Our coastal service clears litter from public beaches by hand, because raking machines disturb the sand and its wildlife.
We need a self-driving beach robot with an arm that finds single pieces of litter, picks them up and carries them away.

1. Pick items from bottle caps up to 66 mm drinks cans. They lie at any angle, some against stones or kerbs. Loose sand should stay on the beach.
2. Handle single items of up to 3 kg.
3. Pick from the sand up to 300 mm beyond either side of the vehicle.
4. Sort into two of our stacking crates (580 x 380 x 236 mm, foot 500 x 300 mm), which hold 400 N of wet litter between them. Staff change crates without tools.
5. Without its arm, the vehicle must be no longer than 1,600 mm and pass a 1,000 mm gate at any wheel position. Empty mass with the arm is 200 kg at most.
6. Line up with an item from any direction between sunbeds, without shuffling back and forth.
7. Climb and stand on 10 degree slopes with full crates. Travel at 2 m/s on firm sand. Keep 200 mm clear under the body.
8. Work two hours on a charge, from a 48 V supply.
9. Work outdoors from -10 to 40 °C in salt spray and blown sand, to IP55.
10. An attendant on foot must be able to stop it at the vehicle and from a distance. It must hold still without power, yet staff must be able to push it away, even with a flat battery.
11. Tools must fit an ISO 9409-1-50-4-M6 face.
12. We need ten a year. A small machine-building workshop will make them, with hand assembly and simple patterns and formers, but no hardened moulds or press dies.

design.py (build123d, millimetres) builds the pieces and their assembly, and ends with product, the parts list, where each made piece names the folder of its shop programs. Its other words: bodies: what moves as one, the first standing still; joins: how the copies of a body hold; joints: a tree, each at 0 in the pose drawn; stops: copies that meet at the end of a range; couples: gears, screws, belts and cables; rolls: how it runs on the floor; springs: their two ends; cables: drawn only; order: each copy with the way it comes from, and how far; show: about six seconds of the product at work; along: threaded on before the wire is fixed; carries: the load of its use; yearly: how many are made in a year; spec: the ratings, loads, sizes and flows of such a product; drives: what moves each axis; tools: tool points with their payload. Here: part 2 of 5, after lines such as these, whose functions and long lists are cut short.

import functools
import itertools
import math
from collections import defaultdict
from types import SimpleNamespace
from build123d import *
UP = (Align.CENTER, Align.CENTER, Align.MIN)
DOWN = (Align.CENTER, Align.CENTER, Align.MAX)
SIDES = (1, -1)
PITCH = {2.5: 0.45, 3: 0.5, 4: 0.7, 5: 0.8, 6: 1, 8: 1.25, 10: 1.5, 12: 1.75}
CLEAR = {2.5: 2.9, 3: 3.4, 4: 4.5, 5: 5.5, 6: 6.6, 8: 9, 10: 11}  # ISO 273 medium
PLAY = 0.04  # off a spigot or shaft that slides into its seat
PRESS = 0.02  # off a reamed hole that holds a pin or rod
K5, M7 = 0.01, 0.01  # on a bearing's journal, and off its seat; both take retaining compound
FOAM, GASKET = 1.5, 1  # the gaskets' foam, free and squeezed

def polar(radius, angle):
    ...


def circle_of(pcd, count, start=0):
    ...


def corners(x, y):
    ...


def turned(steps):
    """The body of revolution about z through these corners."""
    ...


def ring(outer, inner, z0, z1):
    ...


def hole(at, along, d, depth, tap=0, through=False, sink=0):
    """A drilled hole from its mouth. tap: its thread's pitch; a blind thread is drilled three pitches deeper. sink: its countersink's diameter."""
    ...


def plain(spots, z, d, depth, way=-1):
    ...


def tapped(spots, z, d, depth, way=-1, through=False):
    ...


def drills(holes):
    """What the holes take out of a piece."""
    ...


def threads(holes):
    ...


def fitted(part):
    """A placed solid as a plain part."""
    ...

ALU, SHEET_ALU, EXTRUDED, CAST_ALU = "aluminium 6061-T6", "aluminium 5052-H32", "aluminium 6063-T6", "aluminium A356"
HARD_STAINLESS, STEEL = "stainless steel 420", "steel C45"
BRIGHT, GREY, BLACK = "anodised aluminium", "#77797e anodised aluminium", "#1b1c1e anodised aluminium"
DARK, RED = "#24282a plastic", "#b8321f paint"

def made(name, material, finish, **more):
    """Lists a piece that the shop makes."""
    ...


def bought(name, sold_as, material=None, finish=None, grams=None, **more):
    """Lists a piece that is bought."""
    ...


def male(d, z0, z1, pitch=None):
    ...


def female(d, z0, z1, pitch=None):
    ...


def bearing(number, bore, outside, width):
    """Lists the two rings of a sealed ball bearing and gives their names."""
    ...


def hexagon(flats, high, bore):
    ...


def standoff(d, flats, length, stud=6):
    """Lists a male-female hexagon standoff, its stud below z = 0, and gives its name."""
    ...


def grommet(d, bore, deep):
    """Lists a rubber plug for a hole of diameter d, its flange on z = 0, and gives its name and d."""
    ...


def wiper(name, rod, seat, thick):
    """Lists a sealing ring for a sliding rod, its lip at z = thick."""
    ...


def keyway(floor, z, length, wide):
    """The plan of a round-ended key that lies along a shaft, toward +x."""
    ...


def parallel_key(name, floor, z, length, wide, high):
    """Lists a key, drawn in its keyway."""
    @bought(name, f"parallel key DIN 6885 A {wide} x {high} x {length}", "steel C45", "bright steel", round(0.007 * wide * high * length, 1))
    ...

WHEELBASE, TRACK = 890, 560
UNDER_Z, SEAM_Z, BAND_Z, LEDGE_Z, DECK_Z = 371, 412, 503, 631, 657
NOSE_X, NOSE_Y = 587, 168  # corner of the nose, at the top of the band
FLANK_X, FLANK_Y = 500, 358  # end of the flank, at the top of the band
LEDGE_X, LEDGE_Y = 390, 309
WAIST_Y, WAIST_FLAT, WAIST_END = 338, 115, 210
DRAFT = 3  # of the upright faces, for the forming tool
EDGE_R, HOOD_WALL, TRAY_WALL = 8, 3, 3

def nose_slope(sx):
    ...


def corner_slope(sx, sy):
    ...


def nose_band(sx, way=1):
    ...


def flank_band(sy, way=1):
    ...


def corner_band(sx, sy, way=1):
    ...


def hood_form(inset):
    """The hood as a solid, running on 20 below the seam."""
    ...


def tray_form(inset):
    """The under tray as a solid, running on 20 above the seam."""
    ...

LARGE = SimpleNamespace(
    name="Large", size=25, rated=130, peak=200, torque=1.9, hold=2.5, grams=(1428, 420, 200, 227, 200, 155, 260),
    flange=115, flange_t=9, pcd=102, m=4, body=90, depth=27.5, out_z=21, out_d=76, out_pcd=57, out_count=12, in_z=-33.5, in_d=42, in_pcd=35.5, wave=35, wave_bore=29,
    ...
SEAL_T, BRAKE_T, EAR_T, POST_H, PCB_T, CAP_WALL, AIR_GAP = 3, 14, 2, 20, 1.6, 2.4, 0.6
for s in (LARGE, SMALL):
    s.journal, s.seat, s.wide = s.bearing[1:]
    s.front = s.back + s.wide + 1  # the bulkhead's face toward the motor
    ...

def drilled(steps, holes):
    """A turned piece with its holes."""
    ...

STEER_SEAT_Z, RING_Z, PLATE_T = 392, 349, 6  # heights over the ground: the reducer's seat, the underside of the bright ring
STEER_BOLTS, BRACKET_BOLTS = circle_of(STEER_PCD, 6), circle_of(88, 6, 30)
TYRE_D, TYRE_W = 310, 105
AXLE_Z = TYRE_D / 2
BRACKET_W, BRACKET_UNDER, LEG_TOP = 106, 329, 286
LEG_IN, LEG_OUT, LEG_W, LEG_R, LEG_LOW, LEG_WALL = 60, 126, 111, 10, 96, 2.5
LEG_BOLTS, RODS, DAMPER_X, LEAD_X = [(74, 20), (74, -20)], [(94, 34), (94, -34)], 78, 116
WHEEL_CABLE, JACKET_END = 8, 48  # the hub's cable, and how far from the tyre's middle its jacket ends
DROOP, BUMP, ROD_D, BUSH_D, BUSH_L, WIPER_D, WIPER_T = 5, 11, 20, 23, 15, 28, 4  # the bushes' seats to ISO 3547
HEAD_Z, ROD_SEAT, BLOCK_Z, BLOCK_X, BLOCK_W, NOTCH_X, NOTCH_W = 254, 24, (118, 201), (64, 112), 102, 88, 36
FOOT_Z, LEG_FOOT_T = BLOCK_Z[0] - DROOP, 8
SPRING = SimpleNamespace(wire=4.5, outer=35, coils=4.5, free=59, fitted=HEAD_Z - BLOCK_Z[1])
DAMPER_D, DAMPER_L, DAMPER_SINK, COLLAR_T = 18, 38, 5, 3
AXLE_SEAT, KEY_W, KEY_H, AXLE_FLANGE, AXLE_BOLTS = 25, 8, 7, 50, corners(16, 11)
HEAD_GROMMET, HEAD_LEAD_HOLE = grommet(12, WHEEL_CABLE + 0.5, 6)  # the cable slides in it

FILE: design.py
SHIELD_W, SHIELD_T, SHIELD_TOP, SHIELD_SCREWS = 86, 1, 276, [(side * 37, 268) for side in SIDES]
AXLE_SLOT = AXLE_FLANGE + 3
# Counterbores of the leg's head: places, diameter, from the top or from below, depth.
HEAD_SINKS = [(RODS, 15, 1, 5), ([(DAMPER_X, 0)], 10, 1, 13), (RODS, ROD_D - PRESS, -1, ROD_SEAT), (LEG_BOLTS, 17, -1, 15), ([(DAMPER_X, 0)], DAMPER_D + 1, -1, DAMPER_SINK)]
HEAD_HOLES = [h for spots, d in ((RODS, CLEAR[8]), (LEG_BOLTS, CLEAR[10]), ([(DAMPER_X, 0)], CLEAR[5]), ([(LEAD_X, 0)], HEAD_LEAD_HOLE)) for h in plain(spots, LEG_TOP, d, LEG_TOP - HEAD_Z)]
SHIELD_TAPS = [hole((LEG_IN, y, z), (1, 0, 0), 4, 9, PITCH[4]) for y, z in SHIELD_SCREWS]
COVER_SCREWS, DRAINS, DRAIN_D = [(74, 0), (112, 0)], [(93, 0), (74, 36), (74, -36)], 12


def leg_plan(inset, z):
    with BuildSketch(mode=Mode.PRIVATE) as plan:
        with Locations(((LEG_IN + LEG_OUT) / 2, 0)):
            RectangleRounded(LEG_OUT - LEG_IN - 2 * inset, LEG_W - 2 * inset, LEG_R - inset)
    return Plane.XY.offset(z) * plan.sketch


@made("Leg head", ALU, BLACK)
def make_leg_head():
    with BuildPart() as head:
        extrude(leg_plan(0, HEAD_Z), LEG_TOP - HEAD_Z)
        for spots, d, side, deep in HEAD_SINKS:
            with Locations(*[(x, y, LEG_TOP if side > 0 else HEAD_Z) for x, y in spots]):
                Cylinder(d / 2, 2 * deep, mode=Mode.SUBTRACT)
        add(drills(HEAD_HOLES + SHIELD_TAPS), mode=Mode.SUBTRACT)
    return head.part


ROD_L = HEAD_Z + ROD_SEAT - FOOT_Z
ROD_STEPS = [(0, 0), (ROD_D, 0, 1), (ROD_D, ROD_L, 1), (0, ROD_L)]
ROD_HOLES = tapped([(0, 0)], 0, 8, 18, 1) + tapped([(0, 0)], ROD_L, 8, 18)


@made("Guide rod", HARD_STAINLESS, "stainless steel")
def make_guide_rod():
    return drilled(ROD_STEPS, ROD_HOLES)


@functools.cache
def block_plan():
    with BuildSketch(mode=Mode.PRIVATE) as plan:
        with Locations((sum(BLOCK_X) / 2, 0)):
            RectangleRounded(BLOCK_X[1] - BLOCK_X[0], BLOCK_W, 8)
    return plan.sketch


BLOCK_HOLES = tapped([(DAMPER_X, 0)], BLOCK_Z[1], 5, 9)
BLOCK_BOLT_HOLES = [hole((NOTCH_X, y, AXLE_Z + z), (-1, 0, 0), CLEAR[6], NOTCH_X - BLOCK_X[0], through=True) for z, y in AXLE_BOLTS]
KEY_TO = AXLE_SEAT / 2 + 3.3  # DIN 6885


@made("Axle block", ALU, BRIGHT)
def make_axle_block():
    with BuildPart() as block:
        extrude(Plane.XY.offset(BLOCK_Z[0]) * block_plan(), BLOCK_Z[1] - BLOCK_Z[0])
        with Locations((NOTCH_X, 0, AXLE_Z)):  # room for the axle's screws and cable
            Box(50, NOTCH_W, 100, align=(Align.MIN, Align.CENTER, Align.CENTER), mode=Mode.SUBTRACT)
        with Locations(*[(x, y, BLOCK_Z[1]) for x, y in RODS]):
            Hole(BUSH_D / 2)
        with Locations(*[(x, y, z) for x, y in RODS for z in BLOCK_Z]):  # the wipers' seats
            Cylinder(WIPER_D / 2, 2 * WIPER_T, mode=Mode.SUBTRACT)
        with BuildSketch(Plane.YZ.offset(BLOCK_X[0])):
            with Locations((0, AXLE_Z)):
                Circle(AXLE_SEAT / 2)
                Rectangle(KEY_W, KEY_TO, align=(Align.CENTER, Align.MIN))
        extrude(amount=NOTCH_X - BLOCK_X[0], mode=Mode.SUBTRACT)
        add(drills(BLOCK_HOLES + BLOCK_BOLT_HOLES), mode=Mode.SUBTRACT)
    return block.part


LEG_FOOT_INSET = LEG_WALL + 0.4
LEG_FOOT_HOLES = plain(RODS, FOOT_Z, CLEAR[8], LEG_FOOT_T) + plain(DRAINS, FOOT_Z, DRAIN_D, LEG_FOOT_T) + tapped(COVER_SCREWS, FOOT_Z, 4, LEG_FOOT_T, through=True)


@made("Leg foot", ALU, BRIGHT)
def make_leg_foot():
    with BuildPart() as foot:
        extrude(leg_plan(LEG_FOOT_INSET, FOOT_Z), -LEG_FOOT_T)
        add(drills(LEG_FOOT_HOLES), mode=Mode.SUBTRACT)
    return foot.part


@made("Leg cover", "ASA", DARK)
def make_leg_cover():
    with BuildPart() as cover:
        extrude(leg_plan(0, LEG_LOW), HEAD_Z - LEG_LOW)
        chamfer(cover.edges().group_by(Axis.Z)[0], 7)
        with BuildPart(mode=Mode.SUBTRACT) as room:
            extrude(leg_plan(LEG_WALL, LEG_LOW + LEG_WALL), HEAD_Z - LEG_LOW)
            chamfer(room.edges().group_by(Axis.Z)[0], 5.5)
        with Locations(*[(x, y, LEG_LOW + 1) for x, y in COVER_SCREWS]):
            Cylinder(6, FOOT_Z - LEG_FOOT_T - LEG_LOW - 1, align=UP)
        add(drills(plain(COVER_SCREWS, LEG_LOW, CLEAR[4], FOOT_Z - LEG_LOW, 1) + plain(DRAINS, LEG_LOW, DRAIN_D, LEG_WALL, 1)), mode=Mode.SUBTRACT)
        with BuildSketch(Plane.YZ.offset(LEG_IN - 1)):  # the axle's slot
            with Locations((0, AXLE_Z - DROOP + 70)):
                SlotCenterToCenter(140, AXLE_SLOT, rotation=90)
        extrude(amount=LEG_WALL + 2, mode=Mode.SUBTRACT)
    return cover.part


@made("Leg shield", SHEET_ALU, BLACK)
def make_leg_shield():
    """Closes the cover's slot above the axle, against what the tyre throws; y is the height."""
    low = AXLE_Z + BUMP + 2
    with BuildPart() as shield:
        with BuildSketch() as face:
            with Locations((0, low)):
                Rectangle(SHIELD_W, SHIELD_TOP - low, align=(Align.CENTER, Align.MIN))
            fillet(face.vertices(), 4)
            with Locations((0, low)):
                Circle(AXLE_SLOT / 2, mode=Mode.SUBTRACT)
            with Locations(*SHIELD_SCREWS):
                Circle(CLEAR[4] / 2, mode=Mode.SUBTRACT)
        extrude(amount=SHIELD_T)
    return shield.part


@made("Leg spring", "stainless steel 304", "stainless steel")
def make_leg_spring():
    return fitted(ring(SPRING.outer, SPRING.outer - 2 * SPRING.wire, 0, SPRING.fitted))


@bought("Guide bush", f"wrapped plain bush ISO 3547, {ROD_D} x {BUSH_D} x {BUSH_L}, acetal lining with grease pockets, greased", "tinned steel, lined with acetal", "bright steel", 10)
def make_guide_bush():
    return turned([(ROD_D + 0.08, 0), (BUSH_D + 0.04, 0, True), (BUSH_D + 0.04, BUSH_L, True), (ROD_D + 0.08, BUSH_L)])


wiper("Rod wiper", ROD_D, WIPER_D, WIPER_T)
DAMPER, DAMPER_TOP = f"oil damper {DAMPER_D} x {DAMPER_L}, stroke 20, M5 at both ends", SPRING.fitted + DAMPER_SINK
BUFFER_T = DAMPER_TOP - DAMPER_L - COLLAR_T - BUMP


@bought("Damper body", DAMPER, "stainless steel", "stainless steel", 47, threads=female(5, DAMPER_TOP, DAMPER_TOP - 8))
def make_damper_body():
    top = DAMPER_TOP
    return turned([(0, top - 8), (5, top - 8), (5, top), (DAMPER_D, top, True), (DAMPER_D, top - DAMPER_L, True), (6.1, top - DAMPER_L), (6.1, top - 10), (0, top - 10)])


@bought("Damper rod", DAMPER, "stainless steel", "chrome", 12, threads=male(5, 0, -7))
def make_damper_rod():
    return turned([(0, -7), (5, -7), (5, 0), (DAMPER_D, 0), (DAMPER_D, COLLAR_T), (6, COLLAR_T), (6, 33), (0, 33)])


@bought("Bump buffer", f"rubber buffer ring {DAMPER_D} x 6 x {BUFFER_T}, 80 Shore A, slit to clip on a rod", "rubber NBR", "black rubber", 2)
def make_bump_buffer():
    return ring(DAMPER_D, 5.8, COLLAR_T, COLLAR_T + BUFFER_T)


# ---------------------------------------------------------------- wheel
# z runs outward along the axle from the middle of the tyre; the keyway and the cable's slot lie toward +x.
RIM_D, RIM_FLANGE, RIM_IN, RIM_OUT, HUB_ROOM, HUB_FLOOR = 200, 216, 44, 50, 176, 36
TREAD_BLOCKS, TREAD_DEEP, TREAD_GAP, TREAD_ROWS = 26, 6, 8, (-24, 0, 24)
HUB_BOLTS, GEAR_BOLTS, SUN_BOLTS = circle_of(188, 6), circle_of(168, 6, 30), circle_of(46, 4, 45)
SPOKES, SPOKE_W, POCKET_IN, POCKET_OUT, POCKET_R, POCKET_DEEP = 6, 16, 32, 77, 7, 9
INNER_BEARING, OUTER_BEARING, BELL_BEARING = bearing(6005, 25, 47, 12), bearing(6002, 15, 32, 9), bearing(6804, 20, 32, 7)
INNER_Z, GEAR_RATIO = -52, 5
INNER_SEAT, SMALL_SEAT, BEAD_D = 47 - M7, 32 - M7, 196  # the bead is stretched 2% onto the rim


@bought("Tyre", f"foam-filled tyre {TYRE_D} x {TYRE_W} for a {RIM_D} rim, block tread", "rubber NR", "#1d1e1d rubber", 2300)
def make_tyre():
    r, half, bead = TYRE_D / 2, TYRE_W / 2, RIM_D / 2
    with BuildPart() as tyre:
        with BuildSketch(Plane.XZ):
            with BuildLine() as line:
                Polyline((bead + 9, RIM_IN), (BEAD_D / 2, RIM_IN), (BEAD_D / 2, -RIM_IN), (bead + 9, -RIM_IN))
                for side in SIDES:
                    ThreePointArc((bead + 9, side * RIM_IN), (bead + 28, side * half), (r - 9, side * (half - 4)))
                    ThreePointArc((r - 9, side * (half - 4)), (r - 3, side * (half - 9)), (r - 1, side * (half - 16)))
                ThreePointArc((r - 1, half - 16), (r, 0), (r - 1, 16 - half))
            make_face()
            with Locations(*[(r, z) for z in TREAD_ROWS[::2]]):
                Rectangle(2 * TREAD_DEEP, TREAD_GAP - 3, mode=Mode.SUBTRACT)
            with Locations((r, TREAD_ROWS[1])):
                Rectangle(2 * TREAD_DEEP, 3, mode=Mode.SUBTRACT)
        revolve(axis=Axis.Z)
        with PolarLocations(r, TREAD_BLOCKS, 180 / TREAD_BLOCKS):
            Box(2 * TREAD_DEEP + 1, TREAD_GAP, 2 * TYRE_W, mode=Mode.SUBTRACT)
    return tyre.part


SHELL_RECESS = (26, HUB_FLOOR + 11)
HUB_CAP_D, HUB_CAP_T, HUB_CAP_SCREWS = 50, 1.5, circle_of(40, 8)  # the screws stand outside the bearing's seat
SHELL_STEPS = [(HUB_ROOM, -RIM_IN, True), (RIM_D, -RIM_IN, 1), (RIM_D, RIM_IN), (RIM_FLANGE, RIM_IN, 1), (RIM_FLANGE, RIM_OUT, 2), (0, RIM_OUT), (0, SHELL_RECESS[1]), SHELL_RECESS, (SHELL_RECESS[0], HUB_FLOOR + 9),
               (SMALL_SEAT, HUB_FLOOR + 9), (SMALL_SEAT, HUB_FLOOR, True), (HUB_ROOM, HUB_FLOOR)]
SHELL_HOLES = tapped(HUB_BOLTS, -RIM_IN, 5, 12, 1) + plain(GEAR_BOLTS, RIM_OUT, CLEAR[4], RIM_OUT - HUB_FLOOR) + tapped(HUB_CAP_SCREWS, RIM_OUT, 3, 8)


@functools.cache
def spoke_pockets():
    with BuildSketch(mode=Mode.PRIVATE) as pockets:
        Circle(POCKET_OUT)
        Circle(POCKET_IN, mode=Mode.SUBTRACT)
        with PolarLocations(POCKET_OUT / 2, SPOKES, 30):
            Rectangle(POCKET_OUT + 10, SPOKE_W, mode=Mode.SUBTRACT)
        fillet(pockets.vertices(), POCKET_R)
    return pockets.sketch


@made("Hub shell", ALU, BLACK)
def make_hub_shell():
    with BuildPart() as shell:
        add(turned(SHELL_STEPS))
        extrude(Plane.XY.offset(RIM_OUT) * spoke_pockets(), POCKET_DEEP, dir=(0, 0, -1), mode=Mode.SUBTRACT)
        add(drills(SHELL_HOLES), mode=Mode.SUBTRACT)
    return shell.part


@made("Hub cap", SHEET_ALU, BLACK)
def make_hub_cap():
    with BuildPart() as cap:
        with BuildSketch():
            Circle(HUB_CAP_D / 2)
            with Locations(*HUB_CAP_SCREWS):
                Circle(CLEAR[3] / 2, mode=Mode.SUBTRACT)
        extrude(amount=HUB_CAP_T)
    return cap.part


HUB_SEAL, HUB_SEAL_Z, HUB_BOSS = 58, (INNER_Z - 6, INNER_Z - 2), 66
HUB_COVER_STEPS = [(41, HUB_SEAL_Z[1]), (HUB_SEAL, HUB_SEAL_Z[1]), (HUB_SEAL, HUB_SEAL_Z[0], True), (HUB_BOSS, HUB_SEAL_Z[0], 1), (HUB_BOSS, -RIM_OUT), (RIM_FLANGE, -RIM_OUT, 2),
                   (RIM_FLANGE, -RIM_IN, 1), (HUB_ROOM - 0.15, -RIM_IN), (HUB_ROOM - 0.15, 2 - RIM_IN, True), (60, 2 - RIM_IN),
                   (60, INNER_Z + 12, True), (INNER_SEAT, INNER_Z + 12, True), (INNER_SEAT, INNER_Z), (41, INNER_Z)]
HUB_COVER_HOLES = plain(HUB_BOLTS, -RIM_OUT, CLEAR[5], RIM_OUT - RIM_IN, 1)


@made("Hub cover", ALU, BLACK)
def make_hub_cover():
    """Set on the shell with flange sealant."""
    return drilled(HUB_COVER_STEPS, HUB_COVER_HOLES)


@bought("Hub seal", f"lip seal {AXLE_FLANGE} x {HUB_SEAL} x 4", "rubber NBR", "black rubber", 5)
def make_hub_seal():
    return ring(HUB_SEAL + 0.3, AXLE_FLANGE - 0.6, *HUB_SEAL_Z)


# The geared hub motor
AXLE_END, FLANGE_FACE, STATOR_SEAT, CARRIER_SEAT, CARRIER_SQUARE = -NOTCH_X, HUB_SEAL_Z[1] - 1, 24, 19, 16
AXLE_SQUARE = CARRIER_SQUARE - 0.12  # it enters a carrier at the low limit of its size; the round corners centre it
AXLE_GROMMET, AXLE_BORE = grommet(11, WHEEL_CABLE - 0.2, 8)
CLIP_GROOVE, CLIP_T, STATOR_Z = (23.9, INNER_Z + 12, INNER_Z + 13.3), 1.2, INNER_Z + 15  # DIN 471: diameter, from, to. The circlip holds the inner bearing, and by it the wheel, on the axle
AXLE_STEPS = [(0, AXLE_END), (AXLE_SEAT - 0.02, AXLE_END, True), (AXLE_SEAT - 0.02, -BLOCK_X[0]), (AXLE_FLANGE, -BLOCK_X[0], True), (AXLE_FLANGE, FLANGE_FACE, True), (30, FLANGE_FACE), (30, INNER_Z, True), (25 + K5, INNER_Z),
              (25 + K5, STATOR_Z, 0.3), (STATOR_SEAT - PLAY, STATOR_Z), (STATOR_SEAT - PLAY, 0, True), (20 + K5, 0), (20 + K5, 14), (CARRIER_SEAT, 14.5), (CARRIER_SEAT, HUB_FLOOR),
              (15 + K5, HUB_FLOOR), (15 + K5, HUB_FLOOR + 9, True), (0, HUB_FLOOR + 9)]
# Keyways: floor, middle, length, width. The stator's key takes the motor's 11 N m and the brake's 4 N m at 90 MPa.
AXLE_KEYWAY, STATOR_KEYWAY, STATOR_KEY_H = (AXLE_SEAT / 2 - 4, -76, 18, KEY_W), (STATOR_SEAT / 2 - 3, -21.5, 12, 5), 5
PORT_D, FLAT_Z = 8, (28, HUB_FLOOR)
PORT_Z = STATOR_Z + PORT_D / 2  # where the cores leave the axle
AXLE_HOLES = [hole((0, 0, AXLE_END), (0, 0, 1), AXLE_BORE, PORT_Z + PORT_D / 2 - AXLE_END)]
AXLE_PORT = [hole((AXLE_SEAT / 2, 0, PORT_Z), (-1, 0, 0), PORT_D, AXLE_SEAT / 2 - 1, through=True)]
AXLE_TAPS = tapped(AXLE_BOLTS, -BLOCK_X[0], 6, FLANGE_FACE + BLOCK_X[0], 1, True)


@made("Axle", STEEL, "bright steel")
def make_axle():
    with BuildPart() as axle:
        add(turned(AXLE_STEPS))
        add(ring(AXLE_SEAT + 1, *CLIP_GROOVE), mode=Mode.SUBTRACT)
        add(drills(AXLE_HOLES + AXLE_PORT + AXLE_TAPS), mode=Mode.SUBTRACT)
        for sizes in (AXLE_KEYWAY, STATOR_KEYWAY):
            extrude(keyway(*sizes), 10, dir=(1, 0, 0), mode=Mode.SUBTRACT)
        with Locations((0, 0, FLAT_Z[0])), PolarLocations(AXLE_SQUARE / 2, 4):  # the square that holds the planet carrier
            Box(5, CARRIER_SEAT, FLAT_Z[1] - FLAT_Z[0], align=(Align.MIN, Align.CENTER, Align.MIN), mode=Mode.SUBTRACT)
    return axle.part


parallel_key("Axle key", *AXLE_KEYWAY, KEY_H)
parallel_key("Stator key", *STATOR_KEYWAY, STATOR_KEY_H)


@bought("Axle circlip", "retaining ring DIN 471 for a 25 shaft, 1.2 thick", "spring steel", "blackened steel", 1.9)
def make_axle_circlip():
    inner, back, lug, gap = CLIP_GROOVE[0] / 2, 3, 4.4, 4.2
    with BuildPart() as clip:
        with BuildSketch(Plane.XY.offset(CLIP_GROOVE[2] - CLIP_T)):
            with Locations((0, 0.2 * back)):
                Circle(inner + 0.8 * back)
            Rectangle(gap + 8, inner + lug, align=(Align.CENTER, Align.MAX))
            Circle(inner + lug, mode=Mode.INTERSECT)
            Circle(inner, mode=Mode.SUBTRACT)
            Rectangle(gap, inner + 2 * lug, align=(Align.CENTER, Align.MAX), mode=Mode.SUBTRACT)
            with Locations(*[polar(inner + lug / 2, side * 16.5 - 90) for side in SIDES]):
                Circle(1, mode=Mode.SUBTRACT)
        extrude(amount=CLIP_T)
    return clip.part


CORE_D, CORE_Z, TEETH, MAGNET_D, BELL_D, BELL_HUB = 120, (-33, -8), 18, 136, 142, 15
BELL_STEP, BRAKE_HUB_D, BRAKE_HUB_Z, BRAKE_SPIGOT, BRAKE_FLATS = 1, 56, -3, 32, 29  # the bell's inner bearing stands out by the step, and centres the brake's hub
WEB_Z, STATOR_HUB, WHEEL_BRAKE_D, WHEEL_BRAKE_END, DISC_ROOM = (-29, -25), 32, 68, -7, (-15, -10)
BRAKE_SCREWS, BRAKE_LEAD = circle_of(54, 3, 60), (27, 0)
BELL_STEPS = [(MAGNET_D + 0.05, CORE_Z[0] - 1, True), (BELL_D, CORE_Z[0] - 1, True), (BELL_D, 4, 1), (76, 4), (56, BELL_HUB), (29.6, BELL_HUB), (29.6, 14), (SMALL_SEAT, 14),
              (SMALL_SEAT, BELL_STEP, True), (BRAKE_HUB_D + 1, BELL_STEP), (BRAKE_HUB_D + 1, 0), (MAGNET_D - 4, 0), (MAGNET_D - 4, CORE_Z[1]), (MAGNET_D + 0.05, CORE_Z[1])]
BELL_HOLES = plain(SUN_BOLTS, BELL_STEP, CLEAR[4], BELL_HUB - BELL_STEP, 1)
HUB_MOTOR = f"frameless outer-rotor motor {CORE_D} x 25, 48 V, 600 W, 4.6 N m, Hall sensors, keyed hub"


@made("Rotor bell", ALU, "aluminium")
def make_rotor_bell():
    return drilled(BELL_STEPS, BELL_HOLES)


@bought("Hub stator", HUB_MOTOR + ", stator", "laminated silicon steel", "steel", 820)
def make_hub_stator():
    with BuildPart() as core:
        with BuildSketch(Plane.XY.offset(CORE_Z[0])):
            Circle(CORE_D / 2)
            Circle(CORE_D / 2 - 2, mode=Mode.SUBTRACT)
            with PolarLocations(CORE_D / 2, TEETH, 180 / TEETH):
                Rectangle(6, 2.5, mode=Mode.SUBTRACT)
            with PolarLocations(CORE_D / 2 - 11, TEETH):
                Rectangle(20, 7)
            Circle(41)
            Circle(35, mode=Mode.SUBTRACT)
        extrude(amount=CORE_Z[1] - CORE_Z[0])
        low, high, end = *WEB_Z, DISC_ROOM[0] - 0.5
        add(turned([(STATOR_SEAT, STATOR_Z), (STATOR_HUB, STATOR_Z), (STATOR_HUB, low), (72, low), (72, high), (STATOR_HUB, high), (STATOR_HUB, end, True), (STATOR_SEAT, end)]))
        add(drills(plain([*BRAKE_SCREWS, BRAKE_LEAD], low, CLEAR[4], high - low, 1)), mode=Mode.SUBTRACT)
        with Locations((0, 0, low)):  # the cores' notch, and the keyway
            Box(STATOR_HUB, PORT_D, 20, align=(Align.MIN, Align.CENTER, Align.MAX), mode=Mode.SUBTRACT)
            Box(STATOR_SEAT / 2 + 2.3, STATOR_KEYWAY[3], 40, align=(Align.MIN, Align.CENTER, Align.CENTER), mode=Mode.SUBTRACT)
    return core.part


@bought("Hub windings", HUB_MOTOR + ", stator", "copper", "copper", 480)
def make_hub_windings():
    with BuildPart() as coil:
        with BuildSketch(Plane.YZ.offset(41)):
            with Locations((0, sum(CORE_Z) / 2)):
                RectangleRounded(14, 37, 5)
                Rectangle(7, CORE_Z[1] - CORE_Z[0], mode=Mode.SUBTRACT)
        extrude(amount=15.5)
    with BuildPart() as windings:
        with PolarLocations(0, TEETH):
            add(coil.part)
        add(ring(88, 74, CORE_Z[0] - 6, CORE_Z[0] - 4))  # star point and Hall board
    return windings.part


@bought("Hub magnet ring", HUB_MOTOR + ", rotor", "steel ring with neodymium magnets", "nickel", 540)
def make_hub_magnet_ring():
    with BuildPart() as magnets:
        add(ring(MAGNET_D, CORE_D + 2 * AIR_GAP, *CORE_Z))
        with Locations((0, 0, CORE_Z[0])), PolarLocations(CORE_D / 2 + AIR_GAP, 20):
            Box(7, 1.5, CORE_Z[1] - CORE_Z[0], align=UP, mode=Mode.SUBTRACT)
    return magnets.part


# Four brakes hold 4 x 4 N m x 5 / 0.155 m = 516 N without power; 215 kg on a slope of 10 degrees pull with 366 N.
WHEEL_BRAKE = f"thin hollow spring-applied brake 4 N m, for holding and emergency stops, 48 V 12 W, {WHEEL_BRAKE_D} x {WHEEL_BRAKE_END - WEB_Z[1]}"
BRAKE_THREADS = tapped(BRAKE_SCREWS, WEB_Z[1], 4, 6.5, 1)
BRAKE_HUB_STEPS = [(26, DISC_ROOM[0] + 0.5, 0.3), (BRAKE_SPIGOT - 0.1, DISC_ROOM[0] + 0.5, True), (BRAKE_SPIGOT - 0.1, BRAKE_HUB_Z), (BRAKE_HUB_D, BRAKE_HUB_Z, True), (BRAKE_HUB_D, BELL_STEP, 0.3),
                   (SMALL_SEAT + PLAY, BELL_STEP, 0.3), (SMALL_SEAT + PLAY, 0), (26, 0)]
BRAKE_HUB_HOLES = plain(SUN_BOLTS, BELL_STEP, CLEAR[4], BELL_STEP - BRAKE_HUB_Z)


@bought("Wheel brake", WHEEL_BRAKE, "mild steel", "zinc steel", 300, threads=threads(BRAKE_THREADS))
def make_wheel_brake():
    (low, high), room, bore = DISC_ROOM, WHEEL_BRAKE_D - 5, STATOR_HUB + 0.1
    return drilled([(bore, WEB_Z[1], True), (WHEEL_BRAKE_D, WEB_Z[1], True), (WHEEL_BRAKE_D, WHEEL_BRAKE_END, 1), (BRAKE_SPIGOT + 3, WHEEL_BRAKE_END), (BRAKE_SPIGOT + 3, high), (room, high), (room, low), (bore, low)], BRAKE_THREADS)

@bought("Wheel brake disc", WHEEL_BRAKE, "steel with linings", "black linings", 35)
def make_wheel_brake_disc():
    with BuildSketch() as bore:
        Circle(BRAKE_SPIGOT / 2)
        Rectangle(BRAKE_SPIGOT, BRAKE_FLATS + 0.06, mode=Mode.INTERSECT)
    with BuildPart() as disc:
        with BuildSketch(Plane.XY.offset(DISC_ROOM[0] + 0.2)):
            Circle(WHEEL_BRAKE_D / 2 - 3.5)
            add(bore.sketch, mode=Mode.SUBTRACT)
        extrude(amount=DISC_ROOM[1] - DISC_ROOM[0] - 0.4)
    return disc.part


@made("Brake hub", STEEL, "bright steel")
def make_brake_hub():
    with BuildPart() as hub:
        add(drilled(BRAKE_HUB_STEPS, BRAKE_HUB_HOLES))
        with Locations(*[(0, side * (BRAKE_FLATS / 2 + 5), BRAKE_HUB_Z - 1) for side in SIDES]):  # flats that drive the disc
            Box(BRAKE_SPIGOT, 10, 20, align=DOWN, mode=Mode.SUBTRACT)
    return hub.part


GEAR_SET, SUN_D, GEAR_Z = f"flat planetary gearbox, {GEAR_RATIO} to 1, carrier held, 70 N m", 32, (21, 28)
SUN_THREADS, GEAR_THREADS = tapped(SUN_BOLTS, BELL_HUB, 4, 4, 1, True), tapped(GEAR_BOLTS, HUB_FLOOR, 4, 8)


@bought("Sun gear", GEAR_SET, "alloy steel", "bright steel", 105, threads=threads(SUN_THREADS))
def make_sun_gear():
    return drilled([(21, BELL_HUB), (56, BELL_HUB), (56, BELL_HUB + 4), (SUN_D, BELL_HUB + 4), (SUN_D, GEAR_Z[1]), (21, GEAR_Z[1])], SUN_THREADS)


@bought("Planet carrier", GEAR_SET, "steel, with planets of PA6-GF30", "#d9d2b8 plastic", 380)
def make_planet_carrier():
    planet = SUN_D * (GEAR_RATIO - 1) / 2
    with BuildPart() as carrier:
        with Locations((0, 0, GEAR_Z[0])), PolarLocations((SUN_D + planet) / 2, 3):
            Cylinder(planet / 2 - 0.4, GEAR_Z[1] - GEAR_Z[0], align=UP)
            Cylinder(5, GEAR_Z[1] - GEAR_Z[0] + 1, align=UP)
        add(turned([(0, GEAR_Z[1] + 0.5), (116, GEAR_Z[1] + 0.5), (116, HUB_FLOOR - 0.6), (20.4, HUB_FLOOR - 0.6), (20.4, HUB_FLOOR), (0, HUB_FLOOR)]))
        with BuildSketch(Plane.XY.offset(GEAR_Z[1])):
            Circle(CARRIER_SEAT / 2 + 0.02)
            Rectangle(CARRIER_SQUARE, CARRIER_SQUARE, mode=Mode.INTERSECT)
        extrude(amount=HUB_FLOOR - GEAR_Z[1], mode=Mode.SUBTRACT)
    return carrier.part


@bought("Ring gear", GEAR_SET, "alloy steel", "grey steel", 560, threads=threads(GEAR_THREADS))
def make_ring_gear():
    low, inside = BELL_HUB + 4.5, SUN_D * GEAR_RATIO
    return drilled([(54, low), (HUB_ROOM - 0.06, low), (HUB_ROOM - 0.06, HUB_FLOOR, True), (inside, HUB_FLOOR), (inside, low + 1), (54, low + 1)], GEAR_THREADS)


# ---------------------------------------------------------------- hood, under tray and what sits on them
RAIL_Y, CROSS_X, ARM_X, MAST_X = 250, 250, 198, -490
RAIL_BOLTS, TRAY_POSTS = corners(CROSS_X, RAIL_Y), [*corners(500, 110), (0, 295), (0, -295)]
STATION = (10, -125)
# All that stands on the top frame is plugged into the deck, under the crates and a hand's reach from the rear hatch: kind, place, and where its lead leaves
COUPLER_X, PLUG_Z, PLUG_L = -300, 26, 30
COUPLERS = {"arm": ("Arm", 110, 1), "inertial unit": ("Sensor", 70, -1), "lidar": ("Sensor", -70, -1), "aerial": ("Aerial", -110, -1), "tail stop": ("Sensor", 150, -1)}
SIDE_SCREW_X, SIDE_SCREW_Z, MARKER_X, MARKER_Z, STRIP_Z, LAMP_Y, LAMP_Z = 404, 488, 305, 457, 482, 116, 406
HATCH_T, HATCH_FOOT, HATCH_TOP, HATCH_NOTCH = 3, (156, 10), (286, 226), (92, 213)
HATCH_LINE = [(142, 22), (248, 213), (128, 213), (100, 204)]  # the middle of the gasket, through three screws a side
HATCH_SCREWS = [(side * x, y) for side in SIDES for x, y in HATCH_LINE[:3]]
HATCH_FOAM, HATCH_GASKET, HATCH_BAND = 5, 3.3, 6  # free, squeezed at the screws, wide; between the screws the hatch bows 0.2 to 0.4, which leaves 26% of squeeze or more
LOCK_AT, GRIP_AT, GRIP_SLOT, GRIP_DEEP = 147, 48, (110, 7), 1.5
OPENING = [(450, 205), (562, 122)]  # under a hatch, seen from above: its upper and its lower corner
STOP_HOLE, STOP_AT = 16.3, (0.54, 0.38)  # along the corner's edge and up its slope
STATION_SCREWS = [(STATION[0] + side * 44, STATION[1]) for side in SIDES]
NUT_HOLE, SERVICE_Y, SERVICE_Z = 6, 60, 465  # the reset button, the brakes' release switch and the charging socket in the tail
SPACER_D, SPACER_T = 20, HOOD_WALL + GASKET  # the deck rails stand on metal, through the hood
VENT, VENTS_X = (24, 340), (390, 430, 470)  # in the tray's floor, so that air reaches the plate, which is every unit's heat sink
BAY_X, BAY_Y, BAY_Z, BAY_T, BAY_R, BAY_SIDE_T = 275, 240, 232, 3, 8, 5


def spot(plane, x, y, z):
    """A plane on a facet, at the point of it that lies nearest to x, y, z."""
    at = plane.to_local_coords(Vector(x, y, z))
    return Plane(plane.from_local_coords((at.X, at.Y, 0)), x_dir=plane.x_dir, z_dir=plane.z_dir)


def stop_spot(sy):
    along, up = STOP_AT
    edge = Vector(NOSE_X, sy * NOSE_Y, BAND_Z) * (1 - along) + Vector(FLANK_X, sy * FLANK_Y, BAND_Z) * along
    return spot(corner_slope(1, sy), *(edge * (1 - up) + Vector(LEDGE_X, sy * LEDGE_Y, LEDGE_Z) * up))


def strip_spot(sx, sy):
    return spot(corner_band(sx, sy), sx * (NOSE_X + FLANK_X + 17) / 2, sy * (NOSE_Y + FLANK_Y - 34) / 2, STRIP_Z)


def flank_spot(x, sy, z):
    return spot(flank_band(sy), x, sy * FLANK_Y, z)


def lamp_spot(sy):
    return spot(nose_band(1, -1), NOSE_X, sy * LAMP_Y, LAMP_Z)


def service_spot(sy):
    return spot(nose_band(-1), -NOSE_X, sy * SERVICE_Y, SERVICE_Z)


def into(plane, d, x=0, y=0, deep=HOOD_WALL):
    return hole(plane.from_local_coords((x, y, 0)), -plane.z_dir, d, deep, through=True)


HOOD_HOLES = ([into(nose_slope(sx), NUT_HOLE, x, y) for sx in SIDES for x, y in HATCH_SCREWS] + [into(stop_spot(sy), STOP_HOLE) for sy in SIDES] + [into(service_spot(sy), STOP_HOLE) for sy in (1, 0, -1)]
              + [into(strip_spot(*q), 4) for q in corners(1, 1)] + [into(flank_spot(x, sy, SIDE_SCREW_Z), CLEAR[5]) for x, sy in corners(SIDE_SCREW_X, 1)]
              + plain(RAIL_BOLTS, DECK_Z, SPACER_D + 3, HOOD_WALL) + plain([(COUPLER_X, y) for _, y, _ in COUPLERS.values()], DECK_Z, STOP_HOLE, HOOD_WALL)
              + plain(STATION_SCREWS, DECK_Z, NUT_HOLE, HOOD_WALL) + plain([STATION], DECK_Z, 6, HOOD_WALL))
TRAY_HOLES = plain(TRAY_POSTS, UNDER_Z, CLEAR[5], TRAY_WALL, 1) + [into(lamp_spot(sy), 3) for sy in SIDES]


@functools.cache
def hatch_openings():
    (x0, y0), (x1, y1) = OPENING
    with BuildSketch(mode=Mode.PRIVATE) as openings:
        with PolarLocations(0, 2):
            Polygon((x0, y0), (x0, -y0), (x1, -y1), (x1, y1), align=None)
        fillet(openings.vertices(), 15)
    return openings.sketch


@functools.cache
def tray_openings():
    with BuildSketch(mode=Mode.PRIVATE) as openings:
        RectangleRounded(2 * BAY_X + 8, 2 * BAY_Y + 12, 6.5)
        with Locations(*corners(WHEELBASE / 2, TRACK / 2)):
            Circle(56.5)
        with Locations(*[(side * x, 0) for x in VENTS_X for side in SIDES]):
            RectangleRounded(*VENT, 8)
    return openings.sketch


@made("Hood", "ASA", "#30373a plastic")
def make_hood():
    with BuildPart() as hood:
        add(hood_form(0))
        add(hood_form(HOOD_WALL), mode=Mode.SUBTRACT)
        split(bisect_by=Plane.XY.offset(SEAM_Z), keep=Keep.TOP)
        extrude(Plane.XY.offset(BAND_Z) * hatch_openings(), LEDGE_Z - BAND_Z, dir=(0, 0, 1), mode=Mode.SUBTRACT)
        add(drills(HOOD_HOLES), mode=Mode.SUBTRACT)
    return hood.part


@made("Under tray", "ABS", "#2a2f31 plastic")
def make_under_tray():
    with BuildPart() as tray:
        add(tray_form(0))
        add(tray_form(TRAY_WALL), mode=Mode.SUBTRACT)
        split(bisect_by=Plane.XY.offset(SEAM_Z - 0.3), keep=Keep.BOTTOM)
        extrude(Plane.XY.offset(UNDER_Z - 1) * tray_openings(), 8, dir=(0, 0, 1), mode=Mode.SUBTRACT)
        add(drills(TRAY_HOLES), mode=Mode.SUBTRACT)
    return tray.part


@made("Deck spacer", SHEET_ALU, BRIGHT)
def make_deck_spacer():
    return fitted(ring(SPACER_D, CLEAR[6], 0, SPACER_T))


@made("Deck gasket", "foam", "black foam")
def make_deck_gasket():
    """Between hood and rail: it seals the spacer's hole, and lets the hood creep and grow."""
    return fitted(ring(SPACER_D + 10, SPACER_D, 0, FOAM))


def mirrored(half):
    return [*half, *[(-x, y) for x, y in half[::-1]]]


@functools.cache
def hatch_outline():
    with BuildSketch(mode=Mode.PRIVATE) as face:
        Polygon(*mirrored([HATCH_FOOT, HATCH_TOP, (HATCH_NOTCH[0] + 18, HATCH_TOP[1]), HATCH_NOTCH]), align=None)
        fillet(face.vertices(), 4)
        with Locations(*HATCH_SCREWS):
            Circle(CLEAR[4] / 2, mode=Mode.SUBTRACT)
        with Locations((0, LOCK_AT)):
            Circle(STOP_HOLE / 2, mode=Mode.SUBTRACT)
    return face.sketch


def hatch_grip():
    """A blind recess, so that the hatch stays tight."""
    with BuildSketch(Plane.XY.offset(HATCH_T), mode=Mode.PRIVATE) as grip:
        with Locations((0, GRIP_AT)):
            SlotOverall(*GRIP_SLOT)
    return grip.sketch


@made("Hatch", SHEET_ALU, "#aeb7c6 paint")
def make_hatch():
    with BuildPart() as hatch:
        extrude(hatch_outline(), HATCH_T, dir=(0, 0, 1))
        extrude(hatch_grip(), GRIP_DEEP, dir=(0, 0, -1), mode=Mode.SUBTRACT)
    return hatch.part


@made("Hatch gasket", "foam", "black foam")
def make_hatch_gasket():
    """A frame, stuck to the hatch's back"""
    with BuildPart() as gasket:
        with BuildSketch():
            middle = Polygon(*mirrored(HATCH_LINE), align=None, mode=Mode.PRIVATE)
            offset(middle, HATCH_BAND / 2)
            add(offset(middle, -HATCH_BAND / 2, mode=Mode.PRIVATE), mode=Mode.SUBTRACT)
            with Locations(*HATCH_SCREWS):
                Circle(NUT_HOLE / 2 + 5)
                Circle(NUT_HOLE / 2 + 0.1, mode=Mode.SUBTRACT)
        extrude(amount=HATCH_FOAM)
    return gasket.part


M16 = 1.5  # the fine pitch of panel parts


def key_switch():
    with BuildPart() as switch:
        add(turned([(0, -24), (14, -24), (14, -12), (16, -12), (16, 0), (21, 0), (21, 3, 1.5), (0, 3)]))
        with Locations((0, 0, 3)):
            Box(2, 8, 6, mode=Mode.SUBTRACT)
    return switch.part


@bought("Key switch", "sealed key switch for the main supply, 16 mm, two poles, 60 V", "zinc", "black", 35, threads=male(16, 0, -12, M16))
def make_key_switch():
    return key_switch()


@bought("Release switch", "sealed key switch 16 mm, 60 V 3 A, three positions: sprung, off, latched", "zinc", "black", 35, threads=male(16, 0, -12, M16))
def make_release_switch():
    return key_switch()


@bought("Panel nut", "panel nut M16 x 1.5, 20 across flats", "brass", "nickel", 4, threads=female(16, 0, 4, M16))
def make_panel_nut():
    return hexagon(20, 4, 16)


def mushroom(foot):
    return [*foot, (22, 0), (22, 9), (30, 11), (30, 20, 2.5), (14, 23), (0, 23)]


@bought("Stop button", "emergency stop button 16 mm, 30 mm head, twist release, 2 NC, 60 V 3 A", "PA6", "#d0261c plastic", 22, threads=male(16, 0, -14, M16))
def make_stop_button():
    return turned(mushroom([(0, -24), (14, -24), (14, -14), (16, -14), (16, 0)]))


@bought("Reset button", "sealed push button 16 mm, blue, 1 NO", "PA6", "#2a5db0 plastic", 14, threads=male(16, 0, -14, M16))
def make_reset_button():
    return turned([(0, -24), (14, -24), (14, -14), (16, -14), (16, 0), (21, 0), (21, 2, 1), (13, 2), (13, 3.5, 0.5), (0, 3.5)])


@bought("Charging socket", "keyed panel socket, 2 poles, 60 V 16 A, M16 x 1.5, with a sealed screw cap", "PA6", "black plastic", 18, threads=male(16, 0, -14, M16))
def make_charging_socket():
    return turned([(0, -24), (14, -24), (14, -14), (16, -14), (16, 0), (22, 0), (22, 3), (20, 3), (20, 14, 1.5), (0, 14)])


@bought("Stop disc", "yellow legend disc 48 for a 16 mm stop button", "PC", "#e5c21a plastic", 2)
def make_stop_disc():
    return ring(48, STOP_HOLE, 0, 1)


STATION_BOX, STATION_SOLD = (72, 66, 54), "emergency stop station, 30 mm head, 2 NC, 60 V 3 A, IP65, with a sealed lead out of its back"


@bought("Stop station", STATION_SOLD, "PC", "#e5c21a plastic", 120)
def make_stop_station():
    with BuildPart() as case:
        Box(*STATION_BOX, align=UP)
        fillet(case.edges().filter_by(Axis.Z), 6)
        with BuildSketch():
            SlotOverall(102, 16)
            with GridLocations(88, 1, 2, 1):
                Circle(CLEAR[4] / 2, mode=Mode.SUBTRACT)
        extrude(amount=3)
    return case.part


@made("Station gasket", "foam", "black foam")
def make_station_gasket():
    """A frame under the station's rim, round the hole for its lead"""
    with BuildPart() as gasket:
        with BuildSketch():
            RectangleRounded(*STATION_BOX[:2], 6)
            RectangleRounded(STATION_BOX[0] - 12, STATION_BOX[1] - 12, 3, mode=Mode.SUBTRACT)
        extrude(amount=FOAM)
    return gasket.part


@bought("Station button", STATION_SOLD, "PA6", "#d0261c plastic", 20)
def make_station_button():
    return turned([(0, 0), (22, 0), (22, 18), (34, 21), (34, 31, 3), (16, 34), (0, 34)])


def plaque(length, wide, high, radius):
    with BuildPart() as part:
        with BuildSketch():
            RectangleRounded(length, wide, radius)
        extrude(amount=high)
        chamfer(part.edges().group_by(Axis.Z)[-1], 1)
    return part.part


def hood_nut(name, proud):
    """Lists a nut that is pressed in from behind, and stands out of the hood as the stop for a gasket's squeeze."""
    under = -HOOD_WALL - 0.2
    steps = [(4, proud), (NUT_HOLE + 0.04, proud, 0.3), (NUT_HOLE + 0.04, under), (10, under), (10, under - 1), (NUT_HOLE, under - 1), (NUT_HOLE, -9), (0, -9), (0, -8), (4, -8)]
    bought(name, f"knurled press-in nut M4 for plastics, flanged, closed end, shank {HOOD_WALL + proud:g}", "brass", "nickel", 2, threads=female(4, proud, -8))(lambda: turned(steps))


hood_nut("Hood nut", GASKET)
hood_nut("Hatch nut", HATCH_GASKET)


@bought("Reflector", "self-adhesive reflector 96 x 40", "acrylic", "#c8401f plastic", 14)
def make_reflector():
    return plaque(96, 40, 4, 6)


@bought("Light strip", "sealed LED strip 150 x 8, green, 24 V 2 W, self-adhesive", "acrylic", "#22e04a plastic", 8)
def make_light_strip():
    return plaque(150, 8, 3, 3.5)


@bought("Nose lamp", "LED strip 90 x 6 in a silicone sleeve, white, 24 V 1 W, self-adhesive", "silicone", "#8f9c9c plastic", 4)
def make_nose_lamp():
    return plaque(90, 6, 3, 2.5)


ARM_LEAD = 8


@bought("Gland", "cable gland M16 x 1.5 for 5 to 10", "PA6", "black plastic", 9, threads=male(16, 0, -10, M16))
def make_gland():
    with BuildPart() as gland:
        add(hexagon(20, 4, ARM_LEAD))
        add(turned([(ARM_LEAD, -10), (16, -10), (16, 0), (19, 0), (19, 12, 2), (ARM_LEAD, 12)]))
    return gland.part


def coupler(kind, poles):
    """Lists a socket that takes a plug on each side of the deck, and the angled plug for its top."""
    @bought(f"{kind} socket", f"bulkhead coupler M16 x 1.5, {poles}, IP67, with its seal and its inner plug", "brass", "nickel", 30, threads=male(16, 0, -14, M16) + male(16, 3, 13, M16))
    def make_socket():
        return turned([(0, -24), (14, -24), (14, -14), (16, -14), (16, 0), (22, 0), (22, 3), (16, 3), (16, 13), (0, 13)])

    @bought(f"{kind} plug", f"angled plug with a coupling nut M16 x 1.5, {poles}, IP67", "PA6", "black plastic", 22, threads=female(16, 3, 13, M16))
    def make_plug():
        with BuildPart() as angled:
            add(turned([(16, 3), (20, 3), (20, 16, 1), (15, 16), (15, PLUG_Z + 9, 2), (0, PLUG_Z + 9), (0, 13), (16, 13)]))
            with Locations(Plane((0, 0, PLUG_Z), z_dir=(1, 0, 0))):
                Cylinder(6.5, PLUG_L, align=UP)
        return angled.part


coupler("Arm", "2 poles of 60 V 16 A and 6 for signals")
coupler("Sensor", "8 poles")
coupler("Aerial", "coaxial, 50 ohm")


DOOR, DOOR_Z, DOOR_T, DOOR_WAY, DOOR_FOAM, DOOR_GASKET = (486, 108), 298, 4, (424, 88), 3, 2
DOOR_SCREWS = [*corners(229, 40), (0, 49), (0, -49)]  # the middle pair draws the long edges onto the gasket


def door_sheet(thick, window=None):
    with BuildPart() as door:
        with BuildSketch():
            RectangleRounded(*DOOR, 12)
            if window:
                RectangleRounded(*window, 4, mode=Mode.SUBTRACT)
            with Locations(*DOOR_SCREWS):
                Circle(CLEAR[5] / 2, mode=Mode.SUBTRACT)
        extrude(amount=thick)
    return door.part


@made("Battery door", SHEET_ALU, RED)
def make_battery_door():
    return door_sheet(DOOR_T)


@made("Door gasket", "foam", "black foam")
def make_door_gasket():
    """A frame, whose ends also hold the battery between the two doors"""
    return door_sheet(DOOR_FOAM, (DOOR_WAY[0] - 24, DOOR_WAY[1]))


# ---------------------------------------------------------------- welded chassis
FLOOR_Z = SEAM_Z + PLATE_T
PLATE_CORNERS = [(NOSE_X - 1, NOSE_Y - 1), (FLANK_X - 1, FLANK_Y - 1), (WAIST_END + 1, FLANK_Y - 1), (WAIST_FLAT + 1, WAIST_Y - 1)]
TUBE, TUBE_WALL, BEAM_Y, BEAM_L, CROSS_T, CROSS_L = 30, 3, 185, 940, 20, 544
RIBS = {"Chassis rib": (352, 650), "Nose rib": (538, 450)}  # under the plate, each side of the steering drives: place and length
CROSS_Z = DECK_Z - HOOD_WALL - CROSS_T
# Bought units on the plate: middle, size of the case, spacing of the four screws.
UNITS = {"Arm controller": ((0, 75), (400, 160, 140), (420, 130)), "Computer": ((-110, -90), (190, 120, 60), (210, 90)), "Converter": ((115, -105), (140, 76, 38), (160, 50)), "Router": ((-465, 0), (70, 100, 32), (90, 70)),
         "Safety controller": ((-345, 95), (110, 90, 60), (130, 60)), "Brake chopper": ((-345, -90), (120, 90, 50), (140, 60)), "Radio stop": ((-460, 105), (60, 50, 30), (44, 70)),
         "Release pack": ((100, -275), (120, 70, 80), (140, 40))}
CONTACTORS, CONTACTOR_EARS = [(470, 45), (470, -45)], 48
POWER_AT, POWER_BOARD, POWER_POSTS = (350, 0), (130, 220), corners(58, 103) + [(-58, -20), (58, -20), (0, 18)]
POWER_PLUGS = {"battery plus": (-46, 14), "battery minus": (-46, -6), "to contactors": (46, 14), "from contactors": (46, -6), "arm": (-50, 38), "chopper": (50, 38), "charger": (-22, -18), "release": (0, 0),
               **{name: (16 * k - 52, -38) for k, name in enumerate(("CAN", "rear key", "front key", "converter", "safety", "release pack"))},
               **{f"{end} {side} {use}": (sx * x, sy * y) for end, sx in (("front", 1), ("rear", -1)) for side, sy in (("left", 1), ("right", -1)) for use, x, y in (("wheel", 13, 95), ("signal", 13, 55), ("steering", 39, 95))}}
DRIVER_AT, WHEEL_BOARD, WHEEL_POSTS, WHEEL_POST_H = corners(316, 290), (100, 90), corners(45, 40), 8
WHEEL_PLUGS = {"supply": (-38, 18), "signal": (-26, 36), "brake": (10, 38), "Hall sensors": (26, 38), "W": (-24, -36), "V": (0, -36), "U": (24, -36)}
SWITCH_Y, GAP_PAD = -20, (72, 14, WHEEL_POST_H + 1)  # the row of power switches, and the pad under it
BREATHERS, BREATHER_D = [(side * 570, 0) for side in SIDES], 12  # at each end of the plate, under a hatch's lower edge
LEAD_HOLES = [(260, -110), (565, LAMP_Y + 25), (565, -LAMP_Y - 25)]
GROMMETS = [grommet(24, 17, PLATE_T), *[grommet(8, 2.5, PLATE_T)] * 2]


def shifted(at, spots):
    return [(at[0] + x, at[1] + y) for x, y in spots]


def unit_screws(name):
    at, _, (x, y) = UNITS[name]
    return shifted(at, corners(x / 2, y / 2))


STUDS = [(x, y + side * 8) for x, y in CONTACTORS for side in SIDES]
CONTACTOR_SCREWS = [(x, y + side * CONTACTOR_EARS / 2) for x, y in CONTACTORS for side in SIDES]
BOARD_POSTS = {POST_H: shifted(POWER_AT, POWER_POSTS), WHEEL_POST_H: [p for at in DRIVER_AT for p in shifted(at, WHEEL_POSTS)]}  # by their height
PLATE_TAPS = (tapped(TRAY_POSTS, FLOOR_Z, 5, PLATE_T, through=True) + tapped([p for name in UNITS for p in unit_screws(name)] + CONTACTOR_SCREWS, FLOOR_Z, 4, PLATE_T, through=True)
              + tapped([p for spots in BOARD_POSTS.values() for p in spots], FLOOR_Z, 3, PLATE_T, through=True) + [hole((x, y, FLOOR_Z), (0, 0, -1), BREATHER_D, PLATE_T, M16, True) for x, y in BREATHERS])


@functools.cache
def plate_outline():
    half = PLATE_CORNERS + [(-x, y) for x, y in PLATE_CORNERS[::-1]]
    with BuildSketch(mode=Mode.PRIVATE) as plate:
        Polygon(*half, *[(-x, -y) for x, y in half], align=None)
        fillet(plate.vertices(), 4)
        for at in corners(WHEELBASE / 2, TRACK / 2):
            with Locations(at):
                Circle(LARGE.barrel / 2 + 0.3, mode=Mode.SUBTRACT)
                with Locations(*STEER_BOLTS):
                    Circle(CLEAR[6] / 2, mode=Mode.SUBTRACT)
        for at, (_, d) in zip(LEAD_HOLES, GROMMETS):
            with Locations(at):
                Circle(d / 2, mode=Mode.SUBTRACT)
    return plate.sketch


FRAME_FINISH = "#2a2d2f paint"


@made("Chassis plate", SHEET_ALU, FRAME_FINISH)
def make_chassis_plate():
    with BuildPart() as plate:
        extrude(Plane.XY.offset(SEAM_Z) * plate_outline(), PLATE_T, dir=(0, 0, 1))
        add(drills(PLATE_TAPS), mode=Mode.SUBTRACT)
    return plate.part


@bought("Drain plug", "breather and drain plug M12 x 1.5, IP66", "PA6", "black plastic", 4, threads=male(BREATHER_D, 0, -PLATE_T, M16))
def make_drain_plug():
    with BuildPart() as drain:
        add(hexagon(17, 8, 0))
        add(ring(BREATHER_D, 6, -PLATE_T, 0))
        with Locations((0, 0, 4)):  # its side ports
            Cylinder(3, 4, align=DOWN, mode=Mode.SUBTRACT)
            Cylinder(1.5, 20, rotation=(90, 0, 0), mode=Mode.SUBTRACT)
    return drain.part


@bought("Hood seal", "self-adhesive closed-cell EPDM foam tape 6 x 4", "foam", "black foam", 14)
def make_hood_seal():
    """Round the plate's edge; the hood squeezes it to 2.8."""
    edge = Face(plate_outline().face().outer_wire())
    with BuildPart() as tape:
        with BuildSketch(Plane.XY.offset(SEAM_Z)):
            offset(edge, 4)
            add(edge, mode=Mode.SUBTRACT)
        extrude(amount=PLATE_T)
    return tape.part


def box_tube(side, wall, length):
    with BuildPart() as tube:
        with BuildSketch():
            Rectangle(side, side)
            Rectangle(side - 2 * wall, side - 2 * wall, mode=Mode.SUBTRACT)
        extrude(amount=length)
    return tube.part


POST_L, RUNNER, RUNNER_WALL, RUNNER_L, RUNNER_X = CROSS_Z - FLOOR_Z - TUBE, 20, 2, 440, 130
POST_VENT = [hole((TUBE / 2, 0, POST_L / 2), (-1, 0, 0), 4, TUBE_WALL, through=True)]


@made("Chassis beam", EXTRUDED, FRAME_FINISH)
def make_chassis_beam():
    return box_tube(TUBE, TUBE_WALL, BEAM_L)


@made("Chassis rib", EXTRUDED, FRAME_FINISH)
def make_chassis_rib():
    return box_tube(TUBE, TUBE_WALL, RIBS["Chassis rib"][1])


@made("Nose rib", EXTRUDED, FRAME_FINISH)
def make_nose_rib():
    return box_tube(TUBE, TUBE_WALL, RIBS["Nose rib"][1])


@made("Chassis post", EXTRUDED, FRAME_FINISH)
def make_chassis_post():
    with BuildPart() as post:
        add(box_tube(TUBE, TUBE_WALL, POST_L))
        add(drills(POST_VENT), mode=Mode.SUBTRACT)
    return post.part


@made("Battery runner", EXTRUDED, FRAME_FINISH)
def make_battery_runner():
    return box_tube(RUNNER, RUNNER_WALL, RUNNER_L)


CROSS_HOLES = tapped([(0, side * RAIL_Y) for side in SIDES], CROSS_T, 6, CROSS_T, through=True)


@made("Deck bearer", ALU, FRAME_FINISH)
def make_deck_bearer():
    with BuildPart() as bar:
        Box(TUBE, CROSS_L, CROSS_T, align=UP)
        add(drills(CROSS_HOLES), mode=Mode.SUBTRACT)
    return bar.part


TAB_W, TAB_T, TAB_UP = 30, 5, 10
TAB_DOWN = round((SIDE_SCREW_Z - FLOOR_Z) / math.cos(math.radians(DRAFT)) - 0.4, 1)
TAB_HOLES = tapped([(0, 0)], TAB_T, 5, TAB_T, through=True)


@functools.cache
def tab_outline():
    with BuildSketch(mode=Mode.PRIVATE) as tab:
        with Locations((0, TAB_UP)):
            Rectangle(TAB_W, TAB_UP + TAB_DOWN, align=(Align.CENTER, Align.MAX))
        fillet(tab.vertices().group_by(Axis.Y)[-1], 6)
    return tab.sketch


@made("Hood tab", SHEET_ALU, FRAME_FINISH)
def make_hood_tab():
    with BuildPart() as tab:
        extrude(tab_outline(), TAB_T)
        add(drills(TAB_HOLES), mode=Mode.SUBTRACT)
    return tab.part


def bay_outline(inset, rise):
    """The battery bay seen from the side, about the middle of its door."""
    with BuildSketch(mode=Mode.PRIVATE) as side:
        with Locations((0, BAY_Z + inset - DOOR_Z)):
            Rectangle(2 * (BAY_X - inset), SEAM_Z + rise - BAY_Z - inset, align=(Align.CENTER, Align.MIN))
        fillet(side.vertices().group_by(Axis.Y)[0], BAY_R + BAY_T - inset)
    return side.sketch


@made("Bay floor", SHEET_ALU, FRAME_FINISH)
def make_bay_floor():
    with BuildPart() as floor:
        with BuildSketch(Plane.XZ.shift_origin((0, 0, DOOR_Z))):
            add(bay_outline(0, 0))
            add(bay_outline(BAY_T, 1), mode=Mode.SUBTRACT)
        extrude(amount=BAY_Y - BAY_SIDE_T, both=True)
    return floor.part


BAY_TAPS = tapped(DOOR_SCREWS, BAY_SIDE_T, 5, BAY_SIDE_T, through=True)


@functools.cache
def bay_side_outline():
    with BuildSketch(mode=Mode.PRIVATE) as side:
        add(bay_outline(0, 0))
        RectangleRounded(*DOOR_WAY, 4, mode=Mode.SUBTRACT)
    return side.sketch


@made("Bay side", SHEET_ALU, FRAME_FINISH)
def make_bay_side():
    with BuildPart() as side:
        extrude(bay_side_outline(), BAY_SIDE_T)
        add(drills(BAY_TAPS), mode=Mode.SUBTRACT)
    return side.part


# ---------------------------------------------------------------- electrics under the hood
BATTERY, BATTERY_Z = (420, 2 * BAY_Y, 84), BAY_Z + BAY_T + RUNNER
BATTERY_PLUG = (BATTERY[0] / 2 - 50, 25 - BAY_Y, BATTERY_Z + 50)  # in a niche just behind the right door


@bought("Battery", "lithium iron phosphate pack 48 V 24 Ah, 15 cells in series, 100 A, with protection board, thermistor and fuse", "cells in an aluminium case", "#3d4a57 paint", 11500)
def make_battery():
    with BuildPart() as pack:
        Box(*BATTERY, align=UP)
        fillet(pack.edges().filter_by(Axis.Y), 6)
        with Locations(*[(0, side * BATTERY[1] / 2, BATTERY[2] / 2) for side in SIDES]):  # grips
            Box(120, 50, 30, mode=Mode.SUBTRACT)
        with Locations((BATTERY[0] / 2, -BAY_Y, BATTERY_PLUG[2] - BATTERY_Z)):
            Box(100, 100, 44, mode=Mode.SUBTRACT)
    return pack.part


def cased_unit(name, fins):
    _, (length, wide, high), (x, y) = UNITS[name]
    with BuildPart() as case:
        Box(length, wide, high, align=UP)
        fillet(case.edges().filter_by(Axis.X).group_by(Axis.Z)[-1], 4)
        if fins:
            with Locations((0, 0, high)), GridLocations(1, (wide - 16) / fins, 1, fins):
                Box(length, (wide - 16) / fins / 2, 16, mode=Mode.SUBTRACT)
        with BuildSketch():
            RectangleRounded(x + 14, y + 16, 4)
            with Locations(*corners(x / 2, y / 2)):
                Circle(CLEAR[4] / 2, mode=Mode.SUBTRACT)
        extrude(amount=2)
    return case.part


@bought("Arm controller", "fanless robot arm controller for 48 V DC, 20 A peak, two safety inputs", "aluminium", "#9aa1a6 paint", 4300)
def make_arm_controller():
    return cased_unit("Arm controller", 0)


@bought("Computer", "fanless industrial computer, 24 V 60 W, CAN and Ethernet", "aluminium", BLACK, 1700)
def make_computer():
    return cased_unit("Computer", 8)


@bought("Converter", "DC converter 48 V to 24 V, 200 W", "aluminium", BRIGHT, 520)
def make_converter():
    return cased_unit("Converter", 5)


@bought("Router", "mobile router, 24 V 6 W", "aluminium", BRIGHT, 240)
def make_router():
    return cased_unit("Router", 0)


@bought("Safety controller", "safety controller, 24 V 5 W: six two-channel stop inputs with test pulses, monitored reset, contactor feedback, instant and delayed relay outputs 60 V 6 A", "PC", "#e5c21a plastic", 380)
def make_safety_controller():
    return cased_unit("Safety controller", 0)


@bought("Radio stop", "safety radio stop receiver with built-in aerial and paired transmitter, 24 V 2 W: two channels that open on a stop or a lost link", "PC", "#e5c21a plastic", 150)
def make_radio_stop():
    """Stops the robot from a distance; it stands under the hood's plastic, beside the router"""
    return cased_unit("Radio stop", 0)


@bought("Release pack", "lithium iron phosphate pack 48 V 1.5 Ah, 15 cells in series, with protection board, thermistor and fuse", "cells in an aluminium case", "#3d4a57 paint", 850)
def make_release_pack():
    """Feeds the brakes' release switch when the battery is flat"""
    return cased_unit("Release pack", 0)


@bought("Brake chopper", "brake chopper with its resistor, clamps at 57 V, 50 A for 2 s, 300 W on a heat sink", "aluminium", BRIGHT, 650)
def make_brake_chopper():
    return cased_unit("Brake chopper", 6)


@bought("Contactor", "sealed DC contactor 100 A, coil 48 V 4 W, with a mirror contact", "PA6-GF30", "black plastic", 190)
def make_contactor():
    with BuildPart() as case:
        add(turned([(0, 0), (36, 0), (36, 52, 3), (0, 52)]))
        with BuildSketch():
            SlotOverall(CONTACTOR_EARS + 14, 14, rotation=90)
            with GridLocations(1, CONTACTOR_EARS, 1, 2):
                Circle(CLEAR[4] / 2, mode=Mode.SUBTRACT)
        extrude(amount=2)
        with Locations((0, 0, 52)), GridLocations(1, 16, 1, 2):
            Cylinder(4, 8, align=UP)
    return case.part


@bought("Stud boot", "insulating boot for an 8 mm stud and its cable", "silicone", "#b8321f rubber", 2)
def make_stud_boot():
    return turned([(7.8, 0), (14, 0), (14, 10, 1), (10, 18), (7.8, 18)])


def square_board(size, posts):
    with BuildPart() as board:
        with BuildSketch():
            RectangleRounded(*size, 4)
            with Locations(*posts):
                Circle(1.6, mode=Mode.SUBTRACT)
        extrude(amount=PCB_T)
    return board.part


@made("Power board", "FR4", "green")
def make_power_board():
    return square_board(POWER_BOARD, POWER_POSTS)


@made("Wheel drive board", "FR4", "green")
def make_wheel_drive_board():
    return square_board(WHEEL_BOARD, WHEEL_POSTS)


@bought("Gap pad", "self-adhesive thermal gap pad {} x {} x {}, 5 W/mK".format(*GAP_PAD), "silicone", "#8a8f96 rubber", 26)
def make_gap_pad():
    with BuildPart() as pad:
        Box(*GAP_PAD, align=UP)
    return pad.part


TRAY_POST = standoff(5, 8, SEAM_Z - UNDER_Z - TRAY_WALL)


# ---------------------------------------------------------------- top frame
# Slotted bar 30 x 30, slot 8, for M6 hammer nuts; its core takes an M8 thread.
BAR, CORE, LIP, SLOT, SLOT_DEEP, RAIL_H, RAIL_L = 30, 6.8, 2.1, 8.2, 9, 15, 680
RAIL_Z = DECK_Z + GASKET
FRAME_Z = RAIL_Z + RAIL_H
TOP_Z = FRAME_Z + BAR
REAR_X, MIDDLE_X, ARM_BAR_X, FRONT_X, FRAME_W = -790, -125, 295, 586, 790
MIDDLE_Y, FRONT_Y, HOLD_DOWN_X = 215, 130, (-310, -180)
MAST_TOP, OUTRIGGER_Z, OUTRIGGER_L, REST_X, REST_TOP, REST_STUB = 1222, 1077, 135, -70, 853, 52
TRAY_BLOCK, CRATE_TRAY_T = (40, 30, 37), 6
CRATE_Z = TOP_Z + TRAY_BLOCK[2] + CRATE_TRAY_T
